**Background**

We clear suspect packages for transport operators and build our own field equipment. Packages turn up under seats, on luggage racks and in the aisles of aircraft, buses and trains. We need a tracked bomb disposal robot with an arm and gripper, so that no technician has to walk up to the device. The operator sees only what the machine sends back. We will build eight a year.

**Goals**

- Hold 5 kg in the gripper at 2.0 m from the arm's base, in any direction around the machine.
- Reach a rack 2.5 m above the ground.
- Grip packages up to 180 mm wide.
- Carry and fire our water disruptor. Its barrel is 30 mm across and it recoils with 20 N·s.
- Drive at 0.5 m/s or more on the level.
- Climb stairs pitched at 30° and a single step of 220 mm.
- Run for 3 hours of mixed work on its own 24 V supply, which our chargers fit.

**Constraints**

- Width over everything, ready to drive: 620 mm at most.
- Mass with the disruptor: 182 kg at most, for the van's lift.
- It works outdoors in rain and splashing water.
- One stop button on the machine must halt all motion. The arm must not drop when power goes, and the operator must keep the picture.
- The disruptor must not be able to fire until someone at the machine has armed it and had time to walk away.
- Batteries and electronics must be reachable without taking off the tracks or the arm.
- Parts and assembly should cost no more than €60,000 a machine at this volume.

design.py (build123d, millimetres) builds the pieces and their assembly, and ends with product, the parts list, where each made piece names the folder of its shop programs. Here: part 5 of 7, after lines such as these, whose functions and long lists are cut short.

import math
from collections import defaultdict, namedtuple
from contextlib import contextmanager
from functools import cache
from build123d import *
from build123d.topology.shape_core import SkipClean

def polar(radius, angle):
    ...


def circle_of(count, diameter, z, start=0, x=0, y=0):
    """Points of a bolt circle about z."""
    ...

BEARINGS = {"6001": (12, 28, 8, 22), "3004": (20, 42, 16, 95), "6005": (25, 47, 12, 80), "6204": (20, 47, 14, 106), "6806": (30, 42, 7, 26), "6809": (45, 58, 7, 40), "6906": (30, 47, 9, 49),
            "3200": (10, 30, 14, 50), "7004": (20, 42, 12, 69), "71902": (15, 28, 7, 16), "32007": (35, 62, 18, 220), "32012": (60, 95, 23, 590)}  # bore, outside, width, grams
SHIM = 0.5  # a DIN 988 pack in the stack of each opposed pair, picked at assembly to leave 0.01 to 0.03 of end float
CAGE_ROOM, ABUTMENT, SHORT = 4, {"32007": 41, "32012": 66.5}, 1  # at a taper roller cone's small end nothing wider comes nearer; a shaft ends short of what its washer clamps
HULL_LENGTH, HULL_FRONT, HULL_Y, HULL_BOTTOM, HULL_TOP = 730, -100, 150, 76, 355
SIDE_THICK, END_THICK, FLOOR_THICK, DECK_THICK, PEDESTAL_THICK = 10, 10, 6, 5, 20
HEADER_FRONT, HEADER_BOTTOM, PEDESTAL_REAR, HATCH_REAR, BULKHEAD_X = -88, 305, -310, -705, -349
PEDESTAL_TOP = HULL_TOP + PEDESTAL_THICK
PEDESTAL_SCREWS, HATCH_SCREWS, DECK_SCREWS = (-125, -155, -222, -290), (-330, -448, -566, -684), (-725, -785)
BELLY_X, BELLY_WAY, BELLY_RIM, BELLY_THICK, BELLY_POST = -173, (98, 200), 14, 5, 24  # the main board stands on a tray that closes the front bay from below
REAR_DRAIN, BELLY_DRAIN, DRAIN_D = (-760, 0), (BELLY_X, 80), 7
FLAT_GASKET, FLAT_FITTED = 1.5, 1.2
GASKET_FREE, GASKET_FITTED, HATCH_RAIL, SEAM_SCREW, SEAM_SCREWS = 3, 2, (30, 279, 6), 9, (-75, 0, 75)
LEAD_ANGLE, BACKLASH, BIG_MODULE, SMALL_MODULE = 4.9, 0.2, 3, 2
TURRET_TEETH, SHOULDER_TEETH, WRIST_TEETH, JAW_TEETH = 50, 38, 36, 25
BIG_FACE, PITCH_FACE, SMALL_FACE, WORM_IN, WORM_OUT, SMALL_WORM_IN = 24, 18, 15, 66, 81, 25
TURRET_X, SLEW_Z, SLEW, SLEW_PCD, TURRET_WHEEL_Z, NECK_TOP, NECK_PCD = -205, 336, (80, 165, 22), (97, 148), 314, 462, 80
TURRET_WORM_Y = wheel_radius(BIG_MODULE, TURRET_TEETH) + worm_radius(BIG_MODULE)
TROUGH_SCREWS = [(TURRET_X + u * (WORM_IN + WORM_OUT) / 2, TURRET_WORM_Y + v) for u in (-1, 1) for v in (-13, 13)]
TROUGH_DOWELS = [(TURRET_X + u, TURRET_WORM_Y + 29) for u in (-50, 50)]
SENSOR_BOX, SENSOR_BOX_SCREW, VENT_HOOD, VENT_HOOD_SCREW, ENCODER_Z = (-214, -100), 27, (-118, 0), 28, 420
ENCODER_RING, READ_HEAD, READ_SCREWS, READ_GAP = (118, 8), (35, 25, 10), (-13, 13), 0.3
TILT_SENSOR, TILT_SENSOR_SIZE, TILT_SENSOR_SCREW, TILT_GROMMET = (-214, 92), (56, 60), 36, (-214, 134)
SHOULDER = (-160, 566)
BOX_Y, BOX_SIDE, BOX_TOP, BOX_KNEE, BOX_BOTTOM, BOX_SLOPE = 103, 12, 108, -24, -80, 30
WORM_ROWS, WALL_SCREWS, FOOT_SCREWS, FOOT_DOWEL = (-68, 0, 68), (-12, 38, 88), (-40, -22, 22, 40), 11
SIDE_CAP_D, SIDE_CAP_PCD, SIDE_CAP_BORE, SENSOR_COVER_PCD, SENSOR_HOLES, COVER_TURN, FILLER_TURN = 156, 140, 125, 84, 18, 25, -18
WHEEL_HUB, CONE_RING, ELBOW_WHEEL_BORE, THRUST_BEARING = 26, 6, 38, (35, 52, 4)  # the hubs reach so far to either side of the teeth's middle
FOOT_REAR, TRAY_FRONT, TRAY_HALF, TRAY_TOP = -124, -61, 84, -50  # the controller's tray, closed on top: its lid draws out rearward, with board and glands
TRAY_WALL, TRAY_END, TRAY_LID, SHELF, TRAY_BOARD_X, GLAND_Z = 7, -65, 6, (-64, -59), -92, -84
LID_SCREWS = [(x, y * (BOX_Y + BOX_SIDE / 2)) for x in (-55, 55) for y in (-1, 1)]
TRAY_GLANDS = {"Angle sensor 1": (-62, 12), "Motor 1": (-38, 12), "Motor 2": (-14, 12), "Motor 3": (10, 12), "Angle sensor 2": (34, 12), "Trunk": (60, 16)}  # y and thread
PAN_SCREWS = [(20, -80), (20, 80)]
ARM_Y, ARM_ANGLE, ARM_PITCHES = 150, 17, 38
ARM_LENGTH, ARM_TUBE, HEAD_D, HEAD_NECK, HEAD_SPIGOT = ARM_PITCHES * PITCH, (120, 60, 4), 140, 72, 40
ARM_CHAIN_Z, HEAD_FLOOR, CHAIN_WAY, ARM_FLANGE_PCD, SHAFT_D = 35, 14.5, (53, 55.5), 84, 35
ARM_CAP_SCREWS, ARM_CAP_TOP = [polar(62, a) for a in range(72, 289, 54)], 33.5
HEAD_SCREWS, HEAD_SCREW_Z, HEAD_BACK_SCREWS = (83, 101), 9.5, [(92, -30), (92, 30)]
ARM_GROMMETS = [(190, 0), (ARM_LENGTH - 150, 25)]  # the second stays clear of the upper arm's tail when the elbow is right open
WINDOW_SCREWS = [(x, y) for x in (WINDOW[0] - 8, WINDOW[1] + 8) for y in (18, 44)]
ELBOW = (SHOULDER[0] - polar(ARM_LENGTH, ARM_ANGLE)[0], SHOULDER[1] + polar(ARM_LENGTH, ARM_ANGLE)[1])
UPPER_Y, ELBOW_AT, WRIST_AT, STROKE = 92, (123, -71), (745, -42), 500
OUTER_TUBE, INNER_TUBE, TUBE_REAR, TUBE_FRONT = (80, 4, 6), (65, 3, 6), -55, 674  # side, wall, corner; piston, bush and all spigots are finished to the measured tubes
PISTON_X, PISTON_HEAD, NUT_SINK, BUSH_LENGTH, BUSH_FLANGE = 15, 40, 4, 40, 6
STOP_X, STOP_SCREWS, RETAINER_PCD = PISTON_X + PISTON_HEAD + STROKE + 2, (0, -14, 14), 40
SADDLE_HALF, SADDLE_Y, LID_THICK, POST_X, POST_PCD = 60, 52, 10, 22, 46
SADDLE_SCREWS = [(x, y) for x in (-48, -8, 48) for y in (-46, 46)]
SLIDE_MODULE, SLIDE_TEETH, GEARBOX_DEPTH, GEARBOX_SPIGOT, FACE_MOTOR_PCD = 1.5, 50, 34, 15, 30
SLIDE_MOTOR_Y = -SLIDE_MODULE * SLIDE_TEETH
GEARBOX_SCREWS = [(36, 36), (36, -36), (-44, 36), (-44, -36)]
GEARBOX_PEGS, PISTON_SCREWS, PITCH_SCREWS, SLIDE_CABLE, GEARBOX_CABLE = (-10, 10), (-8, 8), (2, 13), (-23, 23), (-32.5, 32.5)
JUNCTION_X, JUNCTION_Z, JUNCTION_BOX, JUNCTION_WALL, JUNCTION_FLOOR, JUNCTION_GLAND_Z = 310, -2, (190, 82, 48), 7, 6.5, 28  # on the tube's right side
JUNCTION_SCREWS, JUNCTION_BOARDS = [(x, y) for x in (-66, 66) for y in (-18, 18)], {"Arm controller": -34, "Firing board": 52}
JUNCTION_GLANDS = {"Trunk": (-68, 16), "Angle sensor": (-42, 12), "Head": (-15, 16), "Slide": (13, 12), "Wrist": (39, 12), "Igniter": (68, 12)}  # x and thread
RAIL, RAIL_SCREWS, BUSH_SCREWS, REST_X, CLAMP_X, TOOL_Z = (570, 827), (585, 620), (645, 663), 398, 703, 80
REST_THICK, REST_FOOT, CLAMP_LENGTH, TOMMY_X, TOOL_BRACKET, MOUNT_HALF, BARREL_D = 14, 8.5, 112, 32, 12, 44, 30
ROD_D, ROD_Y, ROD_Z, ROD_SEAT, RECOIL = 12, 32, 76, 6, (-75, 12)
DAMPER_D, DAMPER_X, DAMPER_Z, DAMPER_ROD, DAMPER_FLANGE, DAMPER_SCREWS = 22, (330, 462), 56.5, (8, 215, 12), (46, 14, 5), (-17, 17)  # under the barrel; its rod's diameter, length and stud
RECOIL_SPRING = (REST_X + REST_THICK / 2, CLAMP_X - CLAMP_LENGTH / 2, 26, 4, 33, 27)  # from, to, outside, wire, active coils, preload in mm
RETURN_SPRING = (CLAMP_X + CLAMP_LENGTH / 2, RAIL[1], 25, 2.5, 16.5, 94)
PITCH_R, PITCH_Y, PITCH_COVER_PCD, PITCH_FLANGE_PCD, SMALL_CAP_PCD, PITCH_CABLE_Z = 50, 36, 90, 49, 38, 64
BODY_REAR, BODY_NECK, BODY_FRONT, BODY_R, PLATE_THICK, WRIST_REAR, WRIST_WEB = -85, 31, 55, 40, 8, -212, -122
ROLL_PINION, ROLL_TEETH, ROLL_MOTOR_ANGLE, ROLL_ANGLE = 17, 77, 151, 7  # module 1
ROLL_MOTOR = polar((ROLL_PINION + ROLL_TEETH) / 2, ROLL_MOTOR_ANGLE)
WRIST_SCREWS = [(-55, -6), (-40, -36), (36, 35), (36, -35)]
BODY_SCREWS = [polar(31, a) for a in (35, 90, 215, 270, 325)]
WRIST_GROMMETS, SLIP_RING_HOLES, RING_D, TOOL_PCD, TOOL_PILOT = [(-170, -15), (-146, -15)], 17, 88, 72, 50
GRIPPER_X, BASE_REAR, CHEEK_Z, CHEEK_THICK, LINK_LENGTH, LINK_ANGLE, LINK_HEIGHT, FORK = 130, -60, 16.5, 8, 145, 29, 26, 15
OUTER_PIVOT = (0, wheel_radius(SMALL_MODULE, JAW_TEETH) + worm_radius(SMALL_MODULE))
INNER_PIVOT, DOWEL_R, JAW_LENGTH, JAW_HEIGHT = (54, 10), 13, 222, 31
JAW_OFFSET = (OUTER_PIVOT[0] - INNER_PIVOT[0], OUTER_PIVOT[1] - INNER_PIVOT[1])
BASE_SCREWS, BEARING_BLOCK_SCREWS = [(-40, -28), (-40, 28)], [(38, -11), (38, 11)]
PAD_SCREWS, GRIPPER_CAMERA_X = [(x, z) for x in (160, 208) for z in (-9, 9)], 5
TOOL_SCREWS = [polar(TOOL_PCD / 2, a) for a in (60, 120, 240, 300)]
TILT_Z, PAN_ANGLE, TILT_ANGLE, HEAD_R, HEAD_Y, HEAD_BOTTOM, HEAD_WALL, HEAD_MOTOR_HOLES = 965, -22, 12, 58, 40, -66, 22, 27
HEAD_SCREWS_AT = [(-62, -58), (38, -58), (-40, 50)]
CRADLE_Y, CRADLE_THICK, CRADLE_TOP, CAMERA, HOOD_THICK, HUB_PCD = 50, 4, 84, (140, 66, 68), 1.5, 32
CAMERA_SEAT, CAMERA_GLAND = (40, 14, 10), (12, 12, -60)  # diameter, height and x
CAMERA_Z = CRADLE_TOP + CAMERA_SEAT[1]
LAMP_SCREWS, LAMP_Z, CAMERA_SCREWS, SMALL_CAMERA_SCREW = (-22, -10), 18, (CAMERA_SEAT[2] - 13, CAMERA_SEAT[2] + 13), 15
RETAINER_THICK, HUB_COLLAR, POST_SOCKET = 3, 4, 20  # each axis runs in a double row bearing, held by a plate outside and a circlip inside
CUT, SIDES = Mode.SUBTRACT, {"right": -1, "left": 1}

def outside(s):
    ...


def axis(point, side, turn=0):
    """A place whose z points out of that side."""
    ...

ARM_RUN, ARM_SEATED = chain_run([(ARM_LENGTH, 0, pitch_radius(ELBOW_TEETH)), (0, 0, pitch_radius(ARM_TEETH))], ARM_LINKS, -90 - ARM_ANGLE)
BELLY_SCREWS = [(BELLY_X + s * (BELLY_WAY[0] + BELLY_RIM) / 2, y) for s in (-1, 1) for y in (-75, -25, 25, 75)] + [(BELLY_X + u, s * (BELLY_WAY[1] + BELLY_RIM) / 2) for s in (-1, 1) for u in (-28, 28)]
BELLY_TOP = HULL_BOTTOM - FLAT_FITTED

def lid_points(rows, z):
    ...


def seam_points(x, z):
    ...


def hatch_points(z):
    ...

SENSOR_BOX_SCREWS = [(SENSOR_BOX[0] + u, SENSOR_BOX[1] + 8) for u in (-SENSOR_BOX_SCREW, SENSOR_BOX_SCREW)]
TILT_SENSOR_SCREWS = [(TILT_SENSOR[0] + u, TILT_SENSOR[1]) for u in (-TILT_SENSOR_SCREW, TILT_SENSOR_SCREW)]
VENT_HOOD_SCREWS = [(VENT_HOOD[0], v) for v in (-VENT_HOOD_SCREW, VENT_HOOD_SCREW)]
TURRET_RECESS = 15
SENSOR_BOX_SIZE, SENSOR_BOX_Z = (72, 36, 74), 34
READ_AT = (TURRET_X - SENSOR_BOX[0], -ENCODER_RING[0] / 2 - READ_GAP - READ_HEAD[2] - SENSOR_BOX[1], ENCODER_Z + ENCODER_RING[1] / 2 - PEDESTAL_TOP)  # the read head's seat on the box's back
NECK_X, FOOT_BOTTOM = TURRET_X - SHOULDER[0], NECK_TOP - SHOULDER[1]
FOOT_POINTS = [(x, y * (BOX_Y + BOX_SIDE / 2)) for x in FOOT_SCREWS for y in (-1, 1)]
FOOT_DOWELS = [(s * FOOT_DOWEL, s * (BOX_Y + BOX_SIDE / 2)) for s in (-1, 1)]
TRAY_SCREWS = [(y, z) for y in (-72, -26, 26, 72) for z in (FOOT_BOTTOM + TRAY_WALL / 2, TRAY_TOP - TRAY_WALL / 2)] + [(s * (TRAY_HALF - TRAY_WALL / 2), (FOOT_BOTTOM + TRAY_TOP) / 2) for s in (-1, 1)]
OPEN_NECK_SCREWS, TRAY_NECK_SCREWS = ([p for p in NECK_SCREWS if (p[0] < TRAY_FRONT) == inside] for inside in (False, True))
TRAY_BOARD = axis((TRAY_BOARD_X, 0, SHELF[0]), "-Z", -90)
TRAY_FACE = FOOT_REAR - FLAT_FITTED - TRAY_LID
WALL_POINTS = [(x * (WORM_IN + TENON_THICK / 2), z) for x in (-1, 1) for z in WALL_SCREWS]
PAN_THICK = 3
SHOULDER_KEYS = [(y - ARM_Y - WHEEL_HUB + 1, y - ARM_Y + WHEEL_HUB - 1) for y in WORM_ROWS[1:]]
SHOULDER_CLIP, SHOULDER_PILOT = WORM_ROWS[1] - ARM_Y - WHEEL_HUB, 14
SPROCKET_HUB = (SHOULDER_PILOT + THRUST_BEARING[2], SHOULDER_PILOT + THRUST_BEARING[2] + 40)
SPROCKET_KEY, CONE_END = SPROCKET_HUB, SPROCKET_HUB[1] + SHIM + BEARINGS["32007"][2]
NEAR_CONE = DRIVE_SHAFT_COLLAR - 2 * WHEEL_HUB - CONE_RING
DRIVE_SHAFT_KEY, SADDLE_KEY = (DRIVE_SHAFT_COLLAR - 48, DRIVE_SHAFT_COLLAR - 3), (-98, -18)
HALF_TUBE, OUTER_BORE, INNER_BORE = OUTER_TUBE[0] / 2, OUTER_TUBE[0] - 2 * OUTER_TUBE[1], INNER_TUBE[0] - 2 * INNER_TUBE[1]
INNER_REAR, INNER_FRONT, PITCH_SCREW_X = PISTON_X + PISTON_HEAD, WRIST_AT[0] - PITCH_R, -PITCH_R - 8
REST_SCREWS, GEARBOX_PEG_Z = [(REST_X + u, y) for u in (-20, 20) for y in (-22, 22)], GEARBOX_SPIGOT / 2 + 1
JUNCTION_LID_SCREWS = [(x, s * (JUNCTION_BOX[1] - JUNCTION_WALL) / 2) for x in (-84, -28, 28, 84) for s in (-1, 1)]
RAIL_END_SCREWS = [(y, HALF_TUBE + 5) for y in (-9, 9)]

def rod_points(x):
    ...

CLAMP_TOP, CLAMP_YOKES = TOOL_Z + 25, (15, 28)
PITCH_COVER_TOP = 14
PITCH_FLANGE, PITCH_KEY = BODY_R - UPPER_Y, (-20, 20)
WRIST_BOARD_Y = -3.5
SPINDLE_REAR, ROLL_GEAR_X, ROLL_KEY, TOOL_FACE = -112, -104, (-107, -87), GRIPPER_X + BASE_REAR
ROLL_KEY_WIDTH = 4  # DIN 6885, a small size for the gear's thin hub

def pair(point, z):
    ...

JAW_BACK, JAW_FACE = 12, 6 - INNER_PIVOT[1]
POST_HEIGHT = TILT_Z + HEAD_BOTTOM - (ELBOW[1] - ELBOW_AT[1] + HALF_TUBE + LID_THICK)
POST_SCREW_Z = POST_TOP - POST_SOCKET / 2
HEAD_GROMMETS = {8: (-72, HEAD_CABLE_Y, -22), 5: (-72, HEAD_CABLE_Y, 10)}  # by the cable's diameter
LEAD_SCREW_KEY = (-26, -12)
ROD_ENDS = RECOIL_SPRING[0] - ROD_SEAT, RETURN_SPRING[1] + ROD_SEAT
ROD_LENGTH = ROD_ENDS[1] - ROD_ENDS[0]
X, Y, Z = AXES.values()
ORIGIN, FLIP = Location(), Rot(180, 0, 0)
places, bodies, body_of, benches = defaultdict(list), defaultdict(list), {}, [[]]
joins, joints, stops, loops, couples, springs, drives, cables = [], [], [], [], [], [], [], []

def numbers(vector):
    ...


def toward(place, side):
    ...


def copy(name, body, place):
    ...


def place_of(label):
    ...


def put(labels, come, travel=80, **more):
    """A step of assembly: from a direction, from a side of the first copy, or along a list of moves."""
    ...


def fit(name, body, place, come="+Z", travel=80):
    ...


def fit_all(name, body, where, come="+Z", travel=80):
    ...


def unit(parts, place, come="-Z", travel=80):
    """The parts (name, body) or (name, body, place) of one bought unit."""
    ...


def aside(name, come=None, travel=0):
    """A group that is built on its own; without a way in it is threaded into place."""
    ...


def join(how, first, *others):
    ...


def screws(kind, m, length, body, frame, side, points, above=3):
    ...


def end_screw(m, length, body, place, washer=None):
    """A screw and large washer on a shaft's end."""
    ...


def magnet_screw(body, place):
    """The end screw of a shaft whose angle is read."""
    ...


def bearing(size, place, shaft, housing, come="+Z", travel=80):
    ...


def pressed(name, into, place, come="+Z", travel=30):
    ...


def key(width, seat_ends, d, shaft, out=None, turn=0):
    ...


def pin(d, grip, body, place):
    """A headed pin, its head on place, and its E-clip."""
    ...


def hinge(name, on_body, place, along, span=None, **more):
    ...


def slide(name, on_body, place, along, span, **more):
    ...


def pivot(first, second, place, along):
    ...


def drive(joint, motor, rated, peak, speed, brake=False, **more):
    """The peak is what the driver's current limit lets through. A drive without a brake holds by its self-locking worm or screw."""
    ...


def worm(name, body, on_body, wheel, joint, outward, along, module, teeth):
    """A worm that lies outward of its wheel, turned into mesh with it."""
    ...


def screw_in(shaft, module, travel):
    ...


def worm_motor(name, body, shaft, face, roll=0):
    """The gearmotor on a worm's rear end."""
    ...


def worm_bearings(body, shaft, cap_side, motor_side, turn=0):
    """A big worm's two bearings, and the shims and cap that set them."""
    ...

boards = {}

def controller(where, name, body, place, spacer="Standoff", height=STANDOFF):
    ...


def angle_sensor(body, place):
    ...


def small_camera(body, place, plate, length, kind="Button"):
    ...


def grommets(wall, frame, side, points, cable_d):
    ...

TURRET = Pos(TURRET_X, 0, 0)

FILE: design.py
def fit_turret():
    hinge("turret", "hull", TURRET, Z, (-200, 200))
    with aside("turret", Z, 140):
        pedestal = fit("Pedestal", "hull", ORIGIN)
        pressed("Lip seal 110x130", pedestal, TURRET * Pos(0, 0, PEDESTAL_TOP - 10))
        unit([("Slewing ring outer", "hull"), ("Slewing ring inner", "turret")], TURRET * Pos(0, 0, SLEW_Z), travel=30)
        screws("Cap", 5, 30, "hull", TURRET, "-Z", circle_of(10, SLEW_PCD[1], SLEW_Z))
        neck = fit("Neck", "turret", TURRET)
        join("glue", neck, fit("Encoder ring", "turret", TURRET * Pos(0, 0, ENCODER_Z), travel=60))
        gear_wheel = fit("Turret wheel", "turret", TURRET * Pos(0, 0, TURRET_WHEEL_Z), "-Z")
        screws("Cap", 5, 50, "turret", TURRET, "-Z", circle_of(10, SLEW_PCD[0], TURRET_WHEEL_Z - BIG_FACE / 2 + TURRET_RECESS))
        box_at = Pos(*SENSOR_BOX, PEDESTAL_TOP)
        face, read_at = box_at * axis((0, 0, SENSOR_BOX_Z), "-Y"), box_at * axis(READ_AT, "+Y")
        with aside("sensor box", -Y, 80):
            fit("Sensor box", "hull", box_at)
            fit("Encoder head", "hull", read_at, travel=20)
            screws("Sunk", 3, 16, "hull", read_at, "+Z", [(u, 0, READ_HEAD[2]) for u in READ_SCREWS])
        fit("Tilt sensor", "hull", Pos(*TILT_SENSOR, PEDESTAL_TOP), Y, 70)
        screws("Button", 4, 10, "hull", ORIGIN, "+Z", [(*p, PEDESTAL_TOP + 3) for p in TILT_SENSOR_SCREWS])
        pressed("Small grommet", pedestal, Pos(*TILT_GROMMET, PEDESTAL_TOP), travel=10)
        fit("Sensor box cap", "hull", face)
        screws("Button", 3, 8, "hull", face, "+Z", circle_of(4, 54, 3, 45))
        fit("Vent hood", "hull", Pos(*VENT_HOOD, PEDESTAL_TOP), travel=40)
        fit("Hatch rail", "hull", Pos(PEDESTAL_REAR, 0, HULL_TOP), "-Z")
        screws("Button", 5, 25, "hull", ORIGIN, "+Z", seam_points(PEDESTAL_REAR + SEAM_SCREW, PEDESTAL_TOP))
        screws("Cap", 5, 25, "hull", ORIGIN, "-Z", [(*p, HULL_TOP + 6) for p in SENSOR_BOX_SCREWS + VENT_HOOD_SCREWS])
        with aside("turret worm", Y, 120):
            trough = fit("Worm trough", "hull", Pos(TURRET_X, TURRET_WORM_Y, TURRET_WHEEL_Z))
            shaft = put([worm("Worm", "turret worm", "hull", gear_wheel, "turret", Y, X, BIG_MODULE, TURRET_TEETH)], X, 170)[0]
            worm_bearings("hull", shaft, trough, trough)
            drive("turret", worm_motor("Turret gearmotor", "hull", shaft, WORM_OUT), 130, 190, 15, brake=True)
        screws("Button", 6, 30, "hull", ORIGIN, "+Z", [(*p, PEDESTAL_TOP) for p in TROUGH_SCREWS])
        join("press", pedestal, *fit_all("Dowel 6x30", "hull", [Pos(*p, PEDESTAL_TOP - 30) for p in TROUGH_DOWELS], travel=35))
    screws("Button", 6, 35, "hull", ORIGIN, "+Z", lid_points(PEDESTAL_SCREWS, PEDESTAL_TOP))


BOX = Pos(SHOULDER[0], 0, SHOULDER[1])
LOWER = BOX * axis((0, ARM_Y, 0), "+Y", 180 + ARM_ANGLE)
KEY_DOWN, DRIVE_SHAFT = Rot(0, 0, -90 - ARM_ANGLE), LOWER * Rot(0, 0, ARM_SEATED[1])


def fit_shoulder():
    hinge("shoulder", "turret", LOWER, Y, (0, 180))
    hinge("elbow drive", "turret", LOWER, -Y)
    with aside("shoulder foot", Z, 40):
        foot = fit("Shoulder foot", "turret", BOX)
        join("press", foot, *fit_all("Dowel 6x20", "turret", [BOX * Pos(*p, BOX_BOTTOM - 10) for p in FOOT_DOWELS], travel=15))
        fit_all("Shoulder side", "turret", [BOX * Rot(0, 0, turn) * Pos(0, BOX_Y, 0) for turn in (0, 180)])
        screws("Cap", 6, 30, "turret", BOX, "-Z", [(*p, FOOT_BOTTOM + 7) for p in FOOT_POINTS])
    screws("Sunk", 8, 35, "turret", BOX, "+Z", [(*p, BOX_BOTTOM) for p in OPEN_NECK_SCREWS])
    screws("Button", 8, 20, "turret", BOX, "+Z", [(*p, FOOT_BOTTOM + TRAY_WALL) for p in TRAY_NECK_SCREWS], 50)
    fit_all("Blanking plug", "turret", [BOX * Pos(*p, TRAY_TOP) for p in TRAY_NECK_SCREWS], travel=10)
    fit("Shoulder pan", "turret", BOX * Pos(0, 0, BOX_BOTTOM), travel=200)  # sealant along its edges keeps the grease in
    screws("Button", 4, 10, "turret", BOX, "+Z", [(*p, BOX_BOTTOM + PAN_THICK) for p in PAN_SCREWS])
    walls = [fit(name, "turret", BOX * Rot(0, 0, turn), travel=140) for name, turn in (("Cap wall", 0), ("Motor wall", 180))]
    for s in SIDES.values():
        screws("Sunk", 6, 16, "turret", BOX, outside(s), [(x, s * (BOX_Y + BOX_SIDE), z) for x, z in WALL_POINTS])
    far, near = (BOX * axis((0, s * (BOX_Y + BOX_SIDE), 0), outside(s)) for s in (1, -1))
    row = lambda y: Pos(0, 0, y - ARM_Y)
    with aside("shoulder shaft", Y, 180):
        shaft, cap = fit("Shoulder shaft", "shoulder", LOWER), copy("Far cap", "turret", far)
        pressed("Bush 35x39x30", shaft, LOWER * Pos(0, 0, SHOULDER_PILOT - 31), travel=40)
        pressed("Bush 35x39x30", shaft, LOWER * Pos(0, 0, SHOULDER_CLIP - 6), "-Z", 40)
        join("press", cap, fit("Lip seal 70x95", "turret", far * Pos(0, 0, 11), "-Z", 170))
        bearing("32012", far * Pos(0, 0, -15), shaft, cap, "-Z", 160)
        put([cap], "-Z", 170)
        fit("Far cone ring", "shoulder", LOWER * row(WORM_ROWS[2] + WHEEL_HUB), "-Z", 150)
        wheels = []
        for y, seat_ends in list(zip(WORM_ROWS[1:], SHOULDER_KEYS))[::-1]:
            key(18, seat_ends, 60, shaft, -Y * 140)
            wheels.append(fit("Shoulder wheel", "shoulder", LOWER * row(y), "-Z", 140))
            if y:
                fit("Shoulder spacer", "shoulder", LOWER * row(WHEEL_HUB), "-Z", 90)
        fit("Circlip 60", "shoulder", LOWER * Pos(0, 0, SHOULDER_CLIP - 2), "-Z", 12)
    screws("Button", 6, 16, "turret", far, "+Z", circle_of(6, SIDE_CAP_PCD, 4, 30))
    with aside("elbow drive shaft", -Y, 360):
        inner = fit("Elbow drive shaft", "elbow drive", DRIVE_SHAFT)
        for turn in (0, 180):
            key(10, DRIVE_SHAFT_KEY, ELBOW_WHEEL_BORE, inner, turn=turn)
        elbow_wheel = fit("Elbow wheel", "elbow drive", DRIVE_SHAFT * row(WORM_ROWS[0]) * FLIP, travel=90)
        fit("Near cone ring", "elbow drive", LOWER * Pos(0, 0, NEAR_CONE), "-Z", 30)
    cap = fit("Near cap", "turret", near)
    screws("Button", 6, 16, "turret", near, "+Z", circle_of(6, SIDE_CAP_PCD, 4, 30))
    bearing("32007", near * Pos(0, 0, -15), inner, cap, travel=30)
    magnet_screw("elbow drive", near * Pos(0, 0, 3))
    fit("Sensor cover", "turret", near * Pos(0, 0, 4))
    screws("Button", 5, 16, "turret", near, "+Z", circle_of(4, SENSOR_COVER_PCD, 12, COVER_TURN))
    screws("Button", 8, 20, "turret", near, "+Z", circle_of(2, SENSOR_COVER_PCD, 12, FILLER_TURN))
    angle_sensor("turret", near * Pos(0, 0, 20) * Rot(0, 0, COVER_TURN + 90))
    motors = []
    for name, gear_wheel, joint in (("elbow worm", elbow_wheel, "elbow drive"), ("middle worm", wheels[1], "shoulder"), ("far worm", wheels[0], "shoulder")):
        shaft = screw_in(worm("Worm", name, "turret", gear_wheel, joint, Z, X, BIG_MODULE, SHOULDER_TEETH), BIG_MODULE, 170)
        worm_bearings("turret", shaft, *walls, 30)
        motors.append(worm_motor("Arm gearmotor", "turret", shaft, WORM_OUT))
    fit("Shoulder lid", "turret", BOX * Pos(0, 0, BOX_TOP))
    screws("Sunk", 4, 12, "turret", BOX, "+Z", [(*p, BOX_TOP + 4) for p in LID_SCREWS])
    # 15.3 N m on each worm, 38:1 at 45 %
    drive("shoulder", motors[1], 520, 760, 8, brake=True)
    drive("elbow", motors[0], 310, 450, 6.5, brake=True, **{"with": "shoulder"})  # the chain adds 17:14
    return inner


def fit_lower_arm(drive_shaft):
    height, width, wall = ARM_TUBE
    heads, elbow = [LOWER, LOWER * Pos(ARM_LENGTH, 0, 0) * Rot(0, 0, 180)], LOWER * Pos(ARM_LENGTH, 0, 0) * KEY_DOWN
    hinge("elbow", "shoulder", elbow, -Y, (0, 180))
    with aside("lower arm", Y, 100):
        grommets(fit("Arm tube", "shoulder", LOWER), LOWER, "-Z", [(*p, 0) for p in ARM_GROMMETS], 9)
        for name, place in zip(("Shoulder head", "Elbow head"), heads):
            head = fit(name, "shoulder", place, "-X", 60)
            screws("Button", 8, 12, "shoulder", place, "-Z", [(*p, 0) for p in HEAD_BACK_SCREWS])
            for s in SIDES.values():
                screws("Button", 6, 12, "shoulder", place, outside(s), [(x, s * height / 2, HEAD_SCREW_Z) for x in HEAD_SCREWS])
    screws("Sunk", 8, 25, "shoulder", LOWER, "+Z", circle_of(8, ARM_FLANGE_PCD, HEAD_FLOOR))
    shaft = copy("Elbow shaft", "elbow", elbow)
    bearing("32007", elbow, shaft, head)
    pressed("Lip seal 40x62", head, elbow * FLIP * Pos(0, 0, CAGE_ROOM), travel=15)
    put([shaft], "-Z", 100)
    unit([("Thrust bearing", "shoulder"), ("Thrust washer", "elbow drive")], LOWER * Pos(0, 0, SHOULDER_PILOT), "+Z", 70)
    sprockets = []
    for name, label in (("Arm sprocket", drive_shaft), ("Elbow sprocket", shaft)):
        for turn in (0, 180):
            key(10, SPROCKET_KEY, SHAFT_D, label, Y * 70, turn)
        sprockets.append(fit(name, body_of[label], place_of(label)))
    belt = copy("Arm chain", "shoulder", LOWER * Pos(0, 0, ARM_CHAIN_Z))
    benches[-1].append({"put": [belt], "in_place": "threaded"})
    couples.insert(0, {"follows": "elbow drive", "drive": "elbow", "between": sprockets, "belt": belt})
    fit("Window cover", "shoulder", LOWER * Pos(0, 0, width), travel=10)
    screws("Button", 4, 6, "shoulder", LOWER, "+Z", [(*p, width + 2) for p in WINDOW_SCREWS])
    for label, place in zip((drive_shaft, shaft), heads):
        cap = copy("Arm cap", "shoulder", place * Pos(0, 0, width))
        fit("Shim 35x45", body_of[label], place * Pos(0, 0, SPROCKET_HUB[1]), travel=25)
        bearing("32007", place * Pos(0, 0, SPROCKET_HUB[1] + SHIM), label, cap, travel=30)
        if label == drive_shaft:
            fit("Shim 25x35", "elbow drive", place * Pos(0, 0, CONE_END - SHIM), travel=10)
        magnet_screw(body_of[label], place * Pos(0, 0, CONE_END))
        put([cap], "+Z", 40)
        screws("Button", 5, 12, "shoulder", place, "+Z", [(*p, width + 5) for p in ARM_CAP_SCREWS])
        angle_sensor("shoulder", place * Pos(0, 0, width + ARM_CAP_TOP))
    for turn in (0, 180):
        key(10, SADDLE_KEY, SHAFT_D, shaft, turn=turn)


UPPER = Pos(ELBOW[0] - ELBOW_AT[0], UPPER_Y, ELBOW[1] - ELBOW_AT[1])
ALONG, SADDLE = UPPER * axis((0, 0, 0), "+X"), UPPER * Pos(ELBOW_AT[0], 0, 0)
GEARBOX, JUNCTION = ALONG * Pos(0, 0, TUBE_REAR), UPPER * axis((JUNCTION_X, -HALF_TUBE, JUNCTION_Z), "-Y")


def fit_upper_arm():
    fit("Saddle", "elbow", SADDLE, "-Y", 130)
    end_screw(10, 20, "elbow", SADDLE * axis((0, -SADDLE_Y, ELBOW_AT[1]), "-Y"), "Shaft washer")
    slide("slide", "elbow", UPPER, X, (0, STROKE))
    motor_at, piston_at = GEARBOX * Pos(SLIDE_MOTOR_Y, 0, 0), ALONG * Pos(0, 0, PISTON_X)
    with aside("telescope", Z, 120):
        fit("Outer tube", "elbow", UPPER)
        fit("Slide bush", "elbow", ALONG * Pos(0, 0, TUBE_FRONT))
        screws("Button", 4, 6, "elbow", UPPER, "-Z", [(x, 0, -HALF_TUBE) for x in BUSH_SCREWS])
        fit("Tool rail", "elbow", UPPER * Pos(0, 0, HALF_TUBE))
        screws("Sunk", 4, 16, "elbow", UPPER, "+Z", [(x, 0, HALF_TUBE + 10) for x in RAIL_SCREWS + BUSH_SCREWS])
        fit_all("Washer M4", "elbow", [UPPER * axis((STOP_X, y, -HALF_TUBE), "-Z") for y in STOP_SCREWS], travel=10)
        stop, *_ = screws("Button", 4, 8, "elbow", UPPER, "-Z", [(STOP_X, y, -HALF_TUBE - 0.8) for y in STOP_SCREWS])
        with aside("slide", -X, 800):
            piston = fit("Piston", "slide", piston_at)
            screw, nut = unit([("Lead screw", "lead screw"), ("Lead screw nut", "slide", piston_at)], GEARBOX, travel=650)
            screws("Button", 5, 20, "slide", piston_at, "-Z", circle_of(4, 38, NUT_SINK))
            fit("Inner tube", "slide", UPPER, X, 560)
            for s in SIDES.values():
                screws("Button", 5, 16, "slide", UPPER, outside(s), [(INNER_REAR + 15, s * INNER_TUBE[0] / 2, z) for z in PISTON_SCREWS])
        with aside("slide gearbox", -X, 120):
            box = fit("Slide gearbox", "elbow", GEARBOX)
            sleeve = pressed("Stop sleeve", box, GEARBOX)
        for side, z in (("+Z", HALF_TUBE), ("-Z", -HALF_TUBE)):
            screws("Button", 5, 12, "elbow", UPPER, side, [(TUBE_REAR + GEARBOX_PEG_Z, y, z) for y in GEARBOX_PEGS])
        bearing("3200", GEARBOX * Pos(0, 0, -10), screw, box, "-Z", 40)
        for point in circle_of(4, RETAINER_PCD, -10, 45):
            end_screw(5, 10, "elbow", GEARBOX * axis(point, "-Z"))  # these washers take the screw's thrust from the outer ring
        key(3, LEAD_SCREW_KEY, 10, screw, -X * 40)
        mesh = Rot(0, 0, 180 / SLIDE_TEETH)
        motor = unit([("Slide gearmotor", "elbow"), ("Slide motor shaft", "slide motor", motor_at * FLIP * mesh)], motor_at * FLIP, travel=40)
        screws("Sunk", 4, 16, "elbow", motor_at, "-Z", circle_of(4, FACE_MOTOR_PCD, -10, 45))
        gears = []
        for body, place in (("lead screw", GEARBOX), ("slide motor", motor_at * mesh.inverse())):
            gears.append(fit("Slide gear", body, place * Pos(0, 0, -24), "-Z", 40))
            end_screw(5, 10, body, place * Pos(0, 0, -28) * FLIP)
            hinge(body, "elbow", place, X)
        cover = fit("Gearbox cover", "elbow", GEARBOX * Pos(0, 0, -GEARBOX_DEPTH - 2), "-Z")
        pressed("Small grommet", cover, GEARBOX * axis((*GEARBOX_CABLE, -GEARBOX_DEPTH - 2), "-Z"), travel=10)
        screws("Button", 4, 10, "elbow", GEARBOX, "-Z", [(*p, -GEARBOX_DEPTH - 2) for p in GEARBOX_SCREWS])
    fit("Saddle lid", "elbow", SADDLE * Pos(0, 0, HALF_TUBE))
    screws("Sunk", 6, 20, "elbow", SADDLE, "+Z", [(*p, HALF_TUBE + LID_THICK) for p in SADDLE_SCREWS])
    stops.extend([{"joint": "slide", "at": 0, "between": [nut, sleeve]}, {"joint": "slide", "at": STROKE, "between": [piston, stop]}])
    couples.extend([{"follows": "lead screw", "drive": "slide", "ratio": -360 / 4, "between": [screw, nut], "unit": True}, {"follows": "slide motor", "drive": "lead screw", "ratio": -1, "between": gears[::-1]}])
    drive("slide", motor, 540, 800, 20)  # the guides rub with 460 N at full reach; it finds its zero at the rear stop


def fit_junction_box():
    fit("Junction box", "elbow", JUNCTION, travel=30)
    screws("Button", 4, 10, "elbow", JUNCTION, "+Z", [(*p, JUNCTION_FLOOR) for p in JUNCTION_SCREWS], 50)
    for where, (name, x), turn in zip(("arm", "firing"), JUNCTION_BOARDS.items(), (180, 0)):
        controller(where, name, "elbow", JUNCTION * Pos(x, 0, JUNCTION_FLOOR) * Rot(0, 0, turn))
    for x, m in JUNCTION_GLANDS.values():
        fit(f"Gland M{m}", "elbow", JUNCTION * axis((x, -JUNCTION_BOX[1] / 2, JUNCTION_GLAND_Z), "-Y"), travel=12)


PITCH_AXIS = UPPER * Pos(WRIST_AT[0], 0, WRIST_AT[1])
WRIST = PITCH_AXIS * Pos(0, -UPPER_Y, 0)
GRIPPER, ROLL = WRIST * Rot(ROLL_ANGLE, 0, 0) * Pos(GRIPPER_X, 0, 0), WRIST * axis((0, 0, 0), "+X")
SPINDLE = ROLL * Rot(0, 0, ROLL_ANGLE)


def fit_wrist():
    across, motor_at, back = PITCH_AXIS * axis((0, 0, 0), "+Y", -90), ROLL * Pos(*ROLL_MOTOR, BODY_REAR), BODY_REAR - PLATE_THICK
    hinge("wrist pitch", "slide", PITCH_AXIS, -Y, (-120, 120), after={"shoulder": 60, "elbow": 70, "slide": 200})  # folded, the wrist lies on the shoulder box
    hinge("wrist roll", "wrist pitch", ROLL, X)
    hinge("roll motor", "wrist pitch", motor_at, X)
    with aside("wrist", X, 220):
        body, spindle = fit("Wrist body", "wrist pitch", WRIST), copy("Roll spindle", "wrist roll", SPINDLE)
        bearing("6809", ROLL * Pos(0, 0, BODY_FRONT - 7), spindle, body, travel=20)
        bearing("6806", ROLL * Pos(0, 0, BODY_REAR), spindle, body, "-Z", 20)
        put([spindle], "+Z", 200)
        key(ROLL_KEY_WIDTH, ROLL_KEY, 30, spindle)
        pinion_turn = Rot(0, 0, ROLL_MOTOR_ANGLE + 180 + 180 / ROLL_PINION + (ROLL_MOTOR_ANGLE - ROLL_ANGLE) * ROLL_TEETH / ROLL_PINION)
        with aside("roll motor", -X, 160):
            fit("Gear plate", "wrist pitch", WRIST)
            motor = unit([("Roll gearmotor", "wrist pitch"), ("Roll motor shaft", "roll motor", motor_at * pinion_turn * FLIP)], motor_at * FLIP, travel=40)
            screws("Sunk", 4, 16, "wrist pitch", motor_at, "-Z", circle_of(4, FACE_MOTOR_PCD, -PLATE_THICK, 45))
        screws("Sunk", 5, 20, "wrist pitch", WRIST, "-X", [(back, *p) for p in BODY_SCREWS])
        gears = [fit("Roll gear", "wrist roll", SPINDLE * Pos(0, 0, ROLL_GEAR_X), "-Z", 40), fit("Roll pinion", "roll motor", motor_at * Pos(0, 0, ROLL_GEAR_X - BODY_REAR) * pinion_turn, "-Z", 30)]
        join("glue", motor[1], gears[1])  # the key takes the torque, retaining compound keeps it on the shaft
        fit("Circlip 30", "wrist roll", ROLL * Pos(0, 0, ROLL_GEAR_X - 6.5), "-Z", 12)
        grommets(fit("Wrist housing", "wrist pitch", WRIST, "-X", 40), WRIST, "+Z", [(*p, 45) for p in WRIST_GROMMETS], 5)
        screws("Button", 4, 16, "wrist pitch", WRIST, "+X", [(BODY_REAR, *p) for p in WRIST_SCREWS])
        join("glue", spindle, unit([("Slip ring", "wrist pitch"), ("Slip ring rotor", "wrist roll")], ROLL * Pos(0, 0, WRIST_WEB), travel=130)[1])
        screws("Button", 3, 8, "wrist pitch", ROLL, "-Z", circle_of(2, 2 * SLIP_RING_HOLES, WRIST_WEB - 2.4))
        with aside("wrist controller", -X, 40):
            fit("Wrist cover", "wrist pitch", WRIST)
            controller("wrist", "Joint controller", "wrist pitch", ROLL * Pos(WRIST_BOARD_Y, 0, WRIST_REAR))
        screws("Sunk", 4, 12, "wrist pitch", WRIST, "-X", [(WRIST_REAR - 6, *p) for p in WRIST_SCREWS])
        couples.append({"follows": "roll motor", "drive": "wrist roll", "ratio": -ROLL_TEETH / ROLL_PINION, "between": gears[::-1]})
        drive("wrist roll", motor, 20, 24, 40, brake=True)

        shaft = fit("Pitch shaft", "wrist pitch", across)
        screws("Button", 6, 16, "wrist pitch", across, "+Z", circle_of(6, PITCH_FLANGE_PCD, PITCH_FLANGE + 7, 30))
        housing = fit("Pitch housing", "slide", PITCH_AXIS, "+Y", 100)
        bearing("6906", across * Pos(0, 0, -33), shaft, housing)
        key(8, PITCH_KEY, 30, shaft, Y * 70)
        gear_wheel = copy("Pitch wheel", "wrist pitch", across)
        screw = worm("Small worm", "pitch worm", "slide", gear_wheel, "wrist pitch", Z, X, SMALL_MODULE, WRIST_TEETH)
        at = place_of(screw)
        bearing("71902", at * Pos(0, 0, -SMALL_WORM_IN - 7), screw, housing, travel=100)
        put([gear_wheel], "+Z")
        cover_at = PITCH_AXIS * axis((0, PITCH_Y, 0), "+Y")
        cover = copy("Pitch cover", "slide", cover_at)
        bearing("6906", across * Pos(0, 0, 24), shaft, cover, travel=30)
        magnet_screw("wrist pitch", across * Pos(0, 0, 33))
        put([cover], "+Z", 30)
        screws("Button", 4, 12, "slide", cover_at, "+Z", circle_of(6, PITCH_COVER_PCD, 4))
        angle_sensor("slide", cover_at * Pos(0, 0, PITCH_COVER_TOP))
        screw_in(screw, SMALL_MODULE, 110)
        bearing("71902", at * Pos(0, 0, SMALL_WORM_IN), screw, housing, travel=40)
        fit("Shim 20x28", "slide", at * Pos(0, 0, SMALL_WORM_IN + 7), travel=30)
        cap_at = axis((at * Pos(0, 0, PITCH_R)).position, "+X")
        fit("Small worm cap", "slide", cap_at, travel=30)
        screws("Button", 4, 12, "slide", cap_at, "+Z", circle_of(4, SMALL_CAP_PCD, 4, 45))
        drive("wrist pitch", worm_motor("Pitch gearmotor", "slide", screw, PITCH_R + 10), 94, 119, 9.5)
    for s in SIDES.values():
        screws("Button", 5, 8, "slide", UPPER, outside(s), [(WRIST_AT[0] + PITCH_SCREW_X, s * INNER_TUBE[0] / 2, z) for z in PITCH_SCREWS])


GRIPPER_CAMERA = GRIPPER * Pos(GRIPPER_CAMERA_X, 0, CHEEK_Z + CHEEK_THICK + 10)


def fit_gripper():
    top, halves, reach = CHEEK_Z + CHEEK_THICK, {"left": GRIPPER, "right": GRIPPER * FLIP}, Pos(*polar(LINK_LENGTH, LINK_ANGLE))
    wheels = {}
    for side, half in halves.items():
        outer, inner = half * Pos(*OUTER_PIVOT), half * Pos(*INNER_PIVOT)
        name, spin = "jaws" if side == "left" else "right outer link", toward(half, "+Z")
        wheels[side] = copy("Jaw wheel", name, outer * Rot(0, 0, LINK_ANGLE + 180 * (side == "left")))
        hinge(name, "wrist roll", outer, spin, (-LINK_ANGLE, 15))
        hinge(f"{side} inner link", "wrist roll", inner, spin, (-LINK_ANGLE, 15))
        hinge(f"{side} jaw", name, outer * reach, spin, (-15, LINK_ANGLE))
        pivot(f"{side} jaw", f"{side} inner link", inner * reach, spin)
    screw = worm("Small worm", "jaw worm", "wrist roll", wheels["left"], "jaws", toward(GRIPPER, "-Y"), X, SMALL_MODULE, JAW_TEETH)
    couples.append({"follows": "right outer link", "drive": "jaw worm", "ratio": 1 / couples[-1]["ratio"], "between": [wheels["right"], screw]})
    with aside("gripper", X, 140):
        fit("Gripper cheek", "wrist roll", GRIPPER * Pos(0, 0, CHEEK_Z))
        block, base = fit("Bearing block", "wrist roll", GRIPPER, "-Z"), copy("Gripper base", "wrist roll", GRIPPER)
        screws("Sunk", 4, 16, "wrist roll", GRIPPER, "+Z", [(*p, top) for p in BEARING_BLOCK_SCREWS])
        fit("Camera foot", "wrist roll", GRIPPER_CAMERA * Pos(0, 0, -10))
        small_camera("wrist roll", GRIPPER_CAMERA, CHEEK_THICK + 10, 25, "Sunk")
        fit("Shim 20x28", "wrist roll", place_of(screw) * Pos(0, 0, SMALL_WORM_IN + 7), "-Z", 20)
        bearing("71902", place_of(screw) * Pos(0, 0, SMALL_WORM_IN), screw, block, "-Z")
        put([screw], -X)
        bearing("71902", place_of(screw) * Pos(0, 0, -SMALL_WORM_IN - 7), screw, base, "-Z", 40)
        for side, half in halves.items():
            name, jaw_at = body_of[wheels[side]], half * Pos(*INNER_PIVOT) * reach
            link_at = half * Pos(*OUTER_PIVOT) * Rot(0, 0, LINK_ANGLE)
            with aside(f"{side} finger", toward(half, "+Y"), 100):
                outer = fit("Outer link", name, link_at)
                put([wheels[side]], toward(link_at, "-X"))
                join("press", outer, *fit_all("Dowel 5x32", name, [link_at * Pos(*p) for p in circle_of(2, 2 * DOWEL_R, -16, 90)], travel=40))
                fit("Jaw", f"{side} jaw", jaw_at, "+X")
                fit("Inner link", f"{side} inner link", half * Pos(*INNER_PIVOT) * Rot(0, 0, LINK_ANGLE), "-X", 40)
                for body, place in ((name, jaw_at * Pos(*JAW_OFFSET)), (f"{side} inner link", jaw_at)):
                    pin(8, LINK_HEIGHT, body, place * Rot(180 * (side == "right"), 0, 0) * Pos(0, 0, LINK_HEIGHT / 2))
                join("glue", fit("Jaw pad", f"{side} jaw", jaw_at, "-Y", 20), fit("Jaw rubber", f"{side} jaw", jaw_at, "-Y", 20))
                screws("Button", 4, 20, f"{side} jaw", jaw_at, "+Y", [(x, JAW_BACK, z) for x, z in PAD_SCREWS])
                fit("Jaw tip", f"{side} jaw", jaw_at, "+X", 20)
                screws("Sunk", 4, 10, f"{side} jaw", jaw_at, "+X", [(JAW_LENGTH + 4, (JAW_BACK + JAW_FACE) / 2, z) for z in (-9, 9)])
        put([base], -X)
        fit("Gripper cheek", "wrist roll", GRIPPER * FLIP * Pos(0, 0, CHEEK_Z))
        screws("Sunk", 4, 16, "wrist roll", GRIPPER, "-Z", [(*p, -top) for p in BEARING_BLOCK_SCREWS])
        for side, z in (("+Z", top), ("-Z", -top)):
            screws("Sunk", 6, 16, "wrist roll", GRIPPER, side, [(*p, z) for p in BASE_SCREWS])
        for d, point in ((10, OUTER_PIVOT), (8, INNER_PIVOT)):
            for p in pair(point, -top):
                pin(d, 2 * top, "wrist roll", GRIPPER * axis(p, "-Z", -math.copysign(90, p[1])))
        drive("jaws", worm_motor("Small gearmotor", "wrist roll", screw, -BASE_REAR, ROLL_ANGLE), 52, 66, 17)  # for both fingers: 180 N at each pad
    for y, z in TOOL_SCREWS:
        fit("Button screw M6x16", "wrist roll", GRIPPER * axis((BASE_REAR + 10, y, z), "+X"), [X * 19, toward(GRIPPER, "+Z") * math.copysign(90, z)])


POST = SADDLE * Pos(POST_X, 0, HALF_TUBE + LID_THICK)
HEAD = Pos(POST.position.X, UPPER_Y, TILT_Z) * Rot(0, 0, PAN_ANGLE)
TILT = HEAD * Rot(0, TILT_ANGLE, 0)

def fit_camera_head():
    hinge("camera pan", "elbow", POST, Z, (-180 - PAN_ANGLE, 180 - PAN_ANGLE))
    hinge("camera tilt", "camera pan", HEAD, toward(HEAD, "-Y"), (TILT_ANGLE - 90, TILT_ANGLE + 90))
    camera_at, hub_at = TILT * Pos(0, 0, CAMERA_Z), TILT * axis((0, HEAD_Y, 0), "-Y")
    fit("Camera post", "elbow", POST)
    screws("Cap", 5, 16, "elbow", POST, "+Z", circle_of(4, POST_PCD, 8, 45))
    with aside("camera head", Z, 60):
        housing = fit("Head housing", "camera pan", HEAD)
        for d, point in HEAD_GROMMETS.items():
            grommets(housing, HEAD, "-X", [point], d)
        for joint, name, body, at, side, speed in (("camera pan", "Pan hub", "elbow", POST * Pos(0, 0, POST_HEIGHT), "-Z", 45), ("camera tilt", "Tilt hub", "camera tilt", hub_at, "+Y", 30)):
            face = Location(at.position) * Rot(0, 0, PAN_ANGLE) * axis((0, 0, 0), side)
            with aside(f"{joint} hub", toward(face, "+Z"), 40):
                hub = fit(name, body, at)
                fit("Bearing retainer", "camera pan", face, "-Z", 30)
                bearing("3004", at, hub, housing, travel=30)
                fit("Circlip 20", body, at * Pos(0, 0, BEARINGS["3004"][2]), travel=10)
            place = face * Pos(0, 0, -HEAD_WALL)
            drive(joint, unit([("Head gearmotor", "camera pan"), ("Head gearmotor shaft", body, at * Pos(0, 0, HEAD_WALL) * FLIP)], place, [toward(place, "-Z") * 19, toward(HEAD, "-Y") * 90]), 2, 5, speed)
            screws("Sunk", 4, 35, "camera pan", face, "+Z", circle_of(2, 2 * HEAD_MOTOR_HOLES, RETAINER_THICK))
        fit("Head cover", "camera pan", HEAD, "-Y", 20)
        screws("Sunk", 4, 12, "camera pan", HEAD, "-Y", [(x, -HEAD_Y - 4, z) for x, z in HEAD_SCREWS_AT])
        with aside("main camera", toward(HEAD, "+Y"), 100):
            fit("Camera cradle", "camera tilt", TILT)
            fit("Camera seat", "camera tilt", TILT * Pos(CAMERA_SEAT[2], 0, CRADLE_TOP), travel=20)
            fit("Main camera", "camera tilt", camera_at)
            screws("Button", 5, 25, "camera tilt", TILT, "-Z", [(x, 0, CRADLE_TOP - CRADLE_THICK) for x in CAMERA_SCREWS])
            fit("Camera hood", "camera tilt", camera_at)
            for s in SIDES.values():
                lamp_at = camera_at * axis((0, s * (CAMERA[1] / 2 + HOOD_THICK), LAMP_Z), outside(s))
                fit("Head lamp", "camera tilt", lamp_at, travel=20)
                screws("Button", 4, 10, "camera tilt", lamp_at, "+Z", [(x, 0, 3) for x in LAMP_SCREWS])
        screws("Button", 4, 10, "camera tilt", hub_at, "-Z", circle_of(4, HUB_PCD, HEAD_Y - CRADLE_Y - CRADLE_THICK, 45))
    screws("Button", 5, 20, "elbow", POST, "+X", [(14.5, 0, POST_SCREW_Z)])


def fit_tool():
    along_rods = lambda x: [UPPER * axis(p, "+X") for p in rod_points(x)]
    world = lambda point: numbers((UPPER * Pos(*point)).position)

    def spring_pair(name, buffer, buffer_x, sizes, ends):
        labels = fit_all(buffer, "elbow", along_rods(buffer_x), travel=ROD_LENGTH)
        for rod, label in zip(rods, labels):
            join("press", rod, label)
        for label, *points in zip(fit_all(name, "elbow", along_rods(sizes[0]), travel=ROD_LENGTH), rod_points(sizes[0]), rod_points(sizes[1])):
            springs.append({"copy": label, **{end: [body, world(point)] for end, body, point in zip(("from", "to"), ends, points)}})
        return labels[0]

    slide("recoil", "elbow", UPPER * Pos(CLAMP_X, 0, ROD_Z), X, RECOIL, holds_by="load")
    fit("Tool rest", "elbow", UPPER * Pos(REST_X, 0, 0))
    screws("Button", 5, 12, "elbow", UPPER, "+Z", [(*p, HALF_TUBE + REST_FOOT) for p in REST_SCREWS])
    damper_at = UPPER * Pos(0, 0, DAMPER_Z)
    unit([("Recoil damper", "elbow"), ("Damper rod", "recoil", damper_at * axis((RECOIL_SPRING[1], 0, 0), "+X"))], damper_at, "+Z", 70)
    screws("Button", 5, 16, "elbow", damper_at, "+X", [(RECOIL_SPRING[0] + DAMPER_FLANGE[2], y, 0) for y in DAMPER_SCREWS])
    rods = fit_all("Guide rod", "elbow", along_rods(ROD_ENDS[0]), travel=20)
    screws("Button", 6, 20, "elbow", UPPER, "-X", rod_points(REST_X - REST_THICK / 2))
    rear = spring_pair("Recoil spring", "Recoil buffer", RECOIL_SPRING[0], RECOIL_SPRING, ("elbow", "recoil"))
    with aside("tool clamp", X, 200):
        clamp = fit("Tool clamp", "recoil", UPPER * Pos(CLAMP_X, 0, 0))
        for x, come in ((RECOIL_SPRING[1], "-Z"), (RETURN_SPRING[0] - CLAMP_YOKES[0], "+Z")):
            join("press", clamp, *fit_all("Rod bush", "recoil", along_rods(x), come, 20))
    front = spring_pair("Return spring", "Return buffer", RETURN_SPRING[0] + RECOIL[1], RETURN_SPRING, ("recoil", "elbow"))
    fit("Tool bracket", "elbow", UPPER * Pos(RAIL[1], 0, 0), "+X", 20)
    screws("Button", 6, 20, "elbow", UPPER, "+X", rod_points(RAIL[1] + TOOL_BRACKET))
    screws("Button", 5, 25, "elbow", UPPER, "+X", [(RAIL[1] + TOOL_BRACKET, *p) for p in RAIL_END_SCREWS])
    unit([("Disruptor", "recoil"), ("Disruptor nozzle", "recoil")], UPPER * Pos(0, 0, TOOL_Z), "+X", 320)
    fit("Disruptor breech", "recoil", UPPER * Pos(0, 0, TOOL_Z), [-X * 26, Z * 60])
    fit("Tommy screw", "recoil", UPPER * Pos(CLAMP_X + TOMMY_X, 0, TOOL_Z + BARREL_D / 2 - 0.05))
    stops.extend({"joint": "recoil", "at": at, "between": [clamp, buffer]} for at, buffer in zip(RECOIL, (rear, front)))


def close_covers():
    """Last of all, once every lead has been plugged in."""
    with aside("tray lid", -X, 80):
        fit("Tray lid", "turret", BOX)
        fit("Tray gasket", "turret", BOX, "+X", 70)
        for y, m in TRAY_GLANDS.values():
            fit(f"Gland M{m}", "turret", BOX * axis((TRAY_FACE, y, GLAND_Z), "-X"), travel=12)
        controller("tray", "Power controller", "turret", BOX * TRAY_BOARD)
    screws("Button", 3, 12, "turret", BOX, "-X", [(TRAY_FACE, *p) for p in TRAY_SCREWS])
    top = JUNCTION_BOX[2]
    fit("Junction gasket", "elbow", JUNCTION * Pos(0, 0, top), travel=10)
    fit("Junction lid", "elbow", JUNCTION * Pos(0, 0, top + FLAT_FITTED), travel=10)
    screws("Button", 3, 10, "elbow", JUNCTION, "+Z", [(*p, top + FLAT_FITTED + 2) for p in JUNCTION_LID_SCREWS])
    with aside("belly tray", -Z, 45):
        pressed("Drain valve", fit("Belly tray", "hull", ORIGIN), axis((*BELLY_DRAIN, BELLY_TOP - BELLY_THICK), "-Z"), travel=10)
        fit("Belly gasket", "hull", ORIGIN, travel=10)
        controller("main", "Main board", "hull", Pos(BELLY_X, 0, BELLY_TOP), "Long standoff", BELLY_POST)
    screws("Sunk", 5, 12, "hull", ORIGIN, "-Z", [(*p, BELLY_TOP - BELLY_THICK) for p in BELLY_SCREWS])
    fit("Hatch gasket", "hull", Pos(0, 0, HULL_TOP), travel=20)
    with aside("hatch", [Z * 60, -X * 12, Z * 70, -Y * 460]):
        hatch = fit("Hatch", "hull", ORIGIN)
        join("glue", hatch, *fit_all("Gasket sleeve", "hull", [Pos(*p) for p in hatch_points(HULL_TOP)], "-Z", 10))  # they stop the foam's squeeze at a third
    screws("Button", 5, 12, "hull", ORIGIN, "+Z", hatch_points(HULL_TOP + DECK_THICK))


def cable(d, finish, *stretches):
    """Stretches are (body, frame, points); a point may end in the side that the cable heads for."""
    marks = [(body, (frame * Pos(*p[:3])).position, toward(frame, p[3]) if len(p) > 3 else None) for body, frame, *points in stretches for p in points]
    ahead = lambda k: sum(((marks[j + 1][1] - marks[j][1]).normalized() for j in (k - 1, k) if 0 <= j < len(marks) - 1), Vector()).normalized()
    cables.append({"d": d, "finish": f"{finish} rubber", "through": [[body, numbers(point), numbers(ahead(k) if heading is None else heading)] for k, (body, point, heading) in enumerate(marks)]})


def plug(board, socket, *heading):
    """The stretch of a cable that ends in its plug on a board."""
    body, frame, sockets = boards[board]
    return body, frame, (*sockets[socket], 7, *heading)


def tails(board, first, *others):
    """The cores of a cable that go on from its first plug to further ones."""
    body, frame, sockets = boards[board]
    for other in others:
        cable(2, "grey", plug(board, first), (body, frame, (*[(a + b) / 2 for a, b in zip(sockets[first], sockets[other])], 10)), plug(board, other))
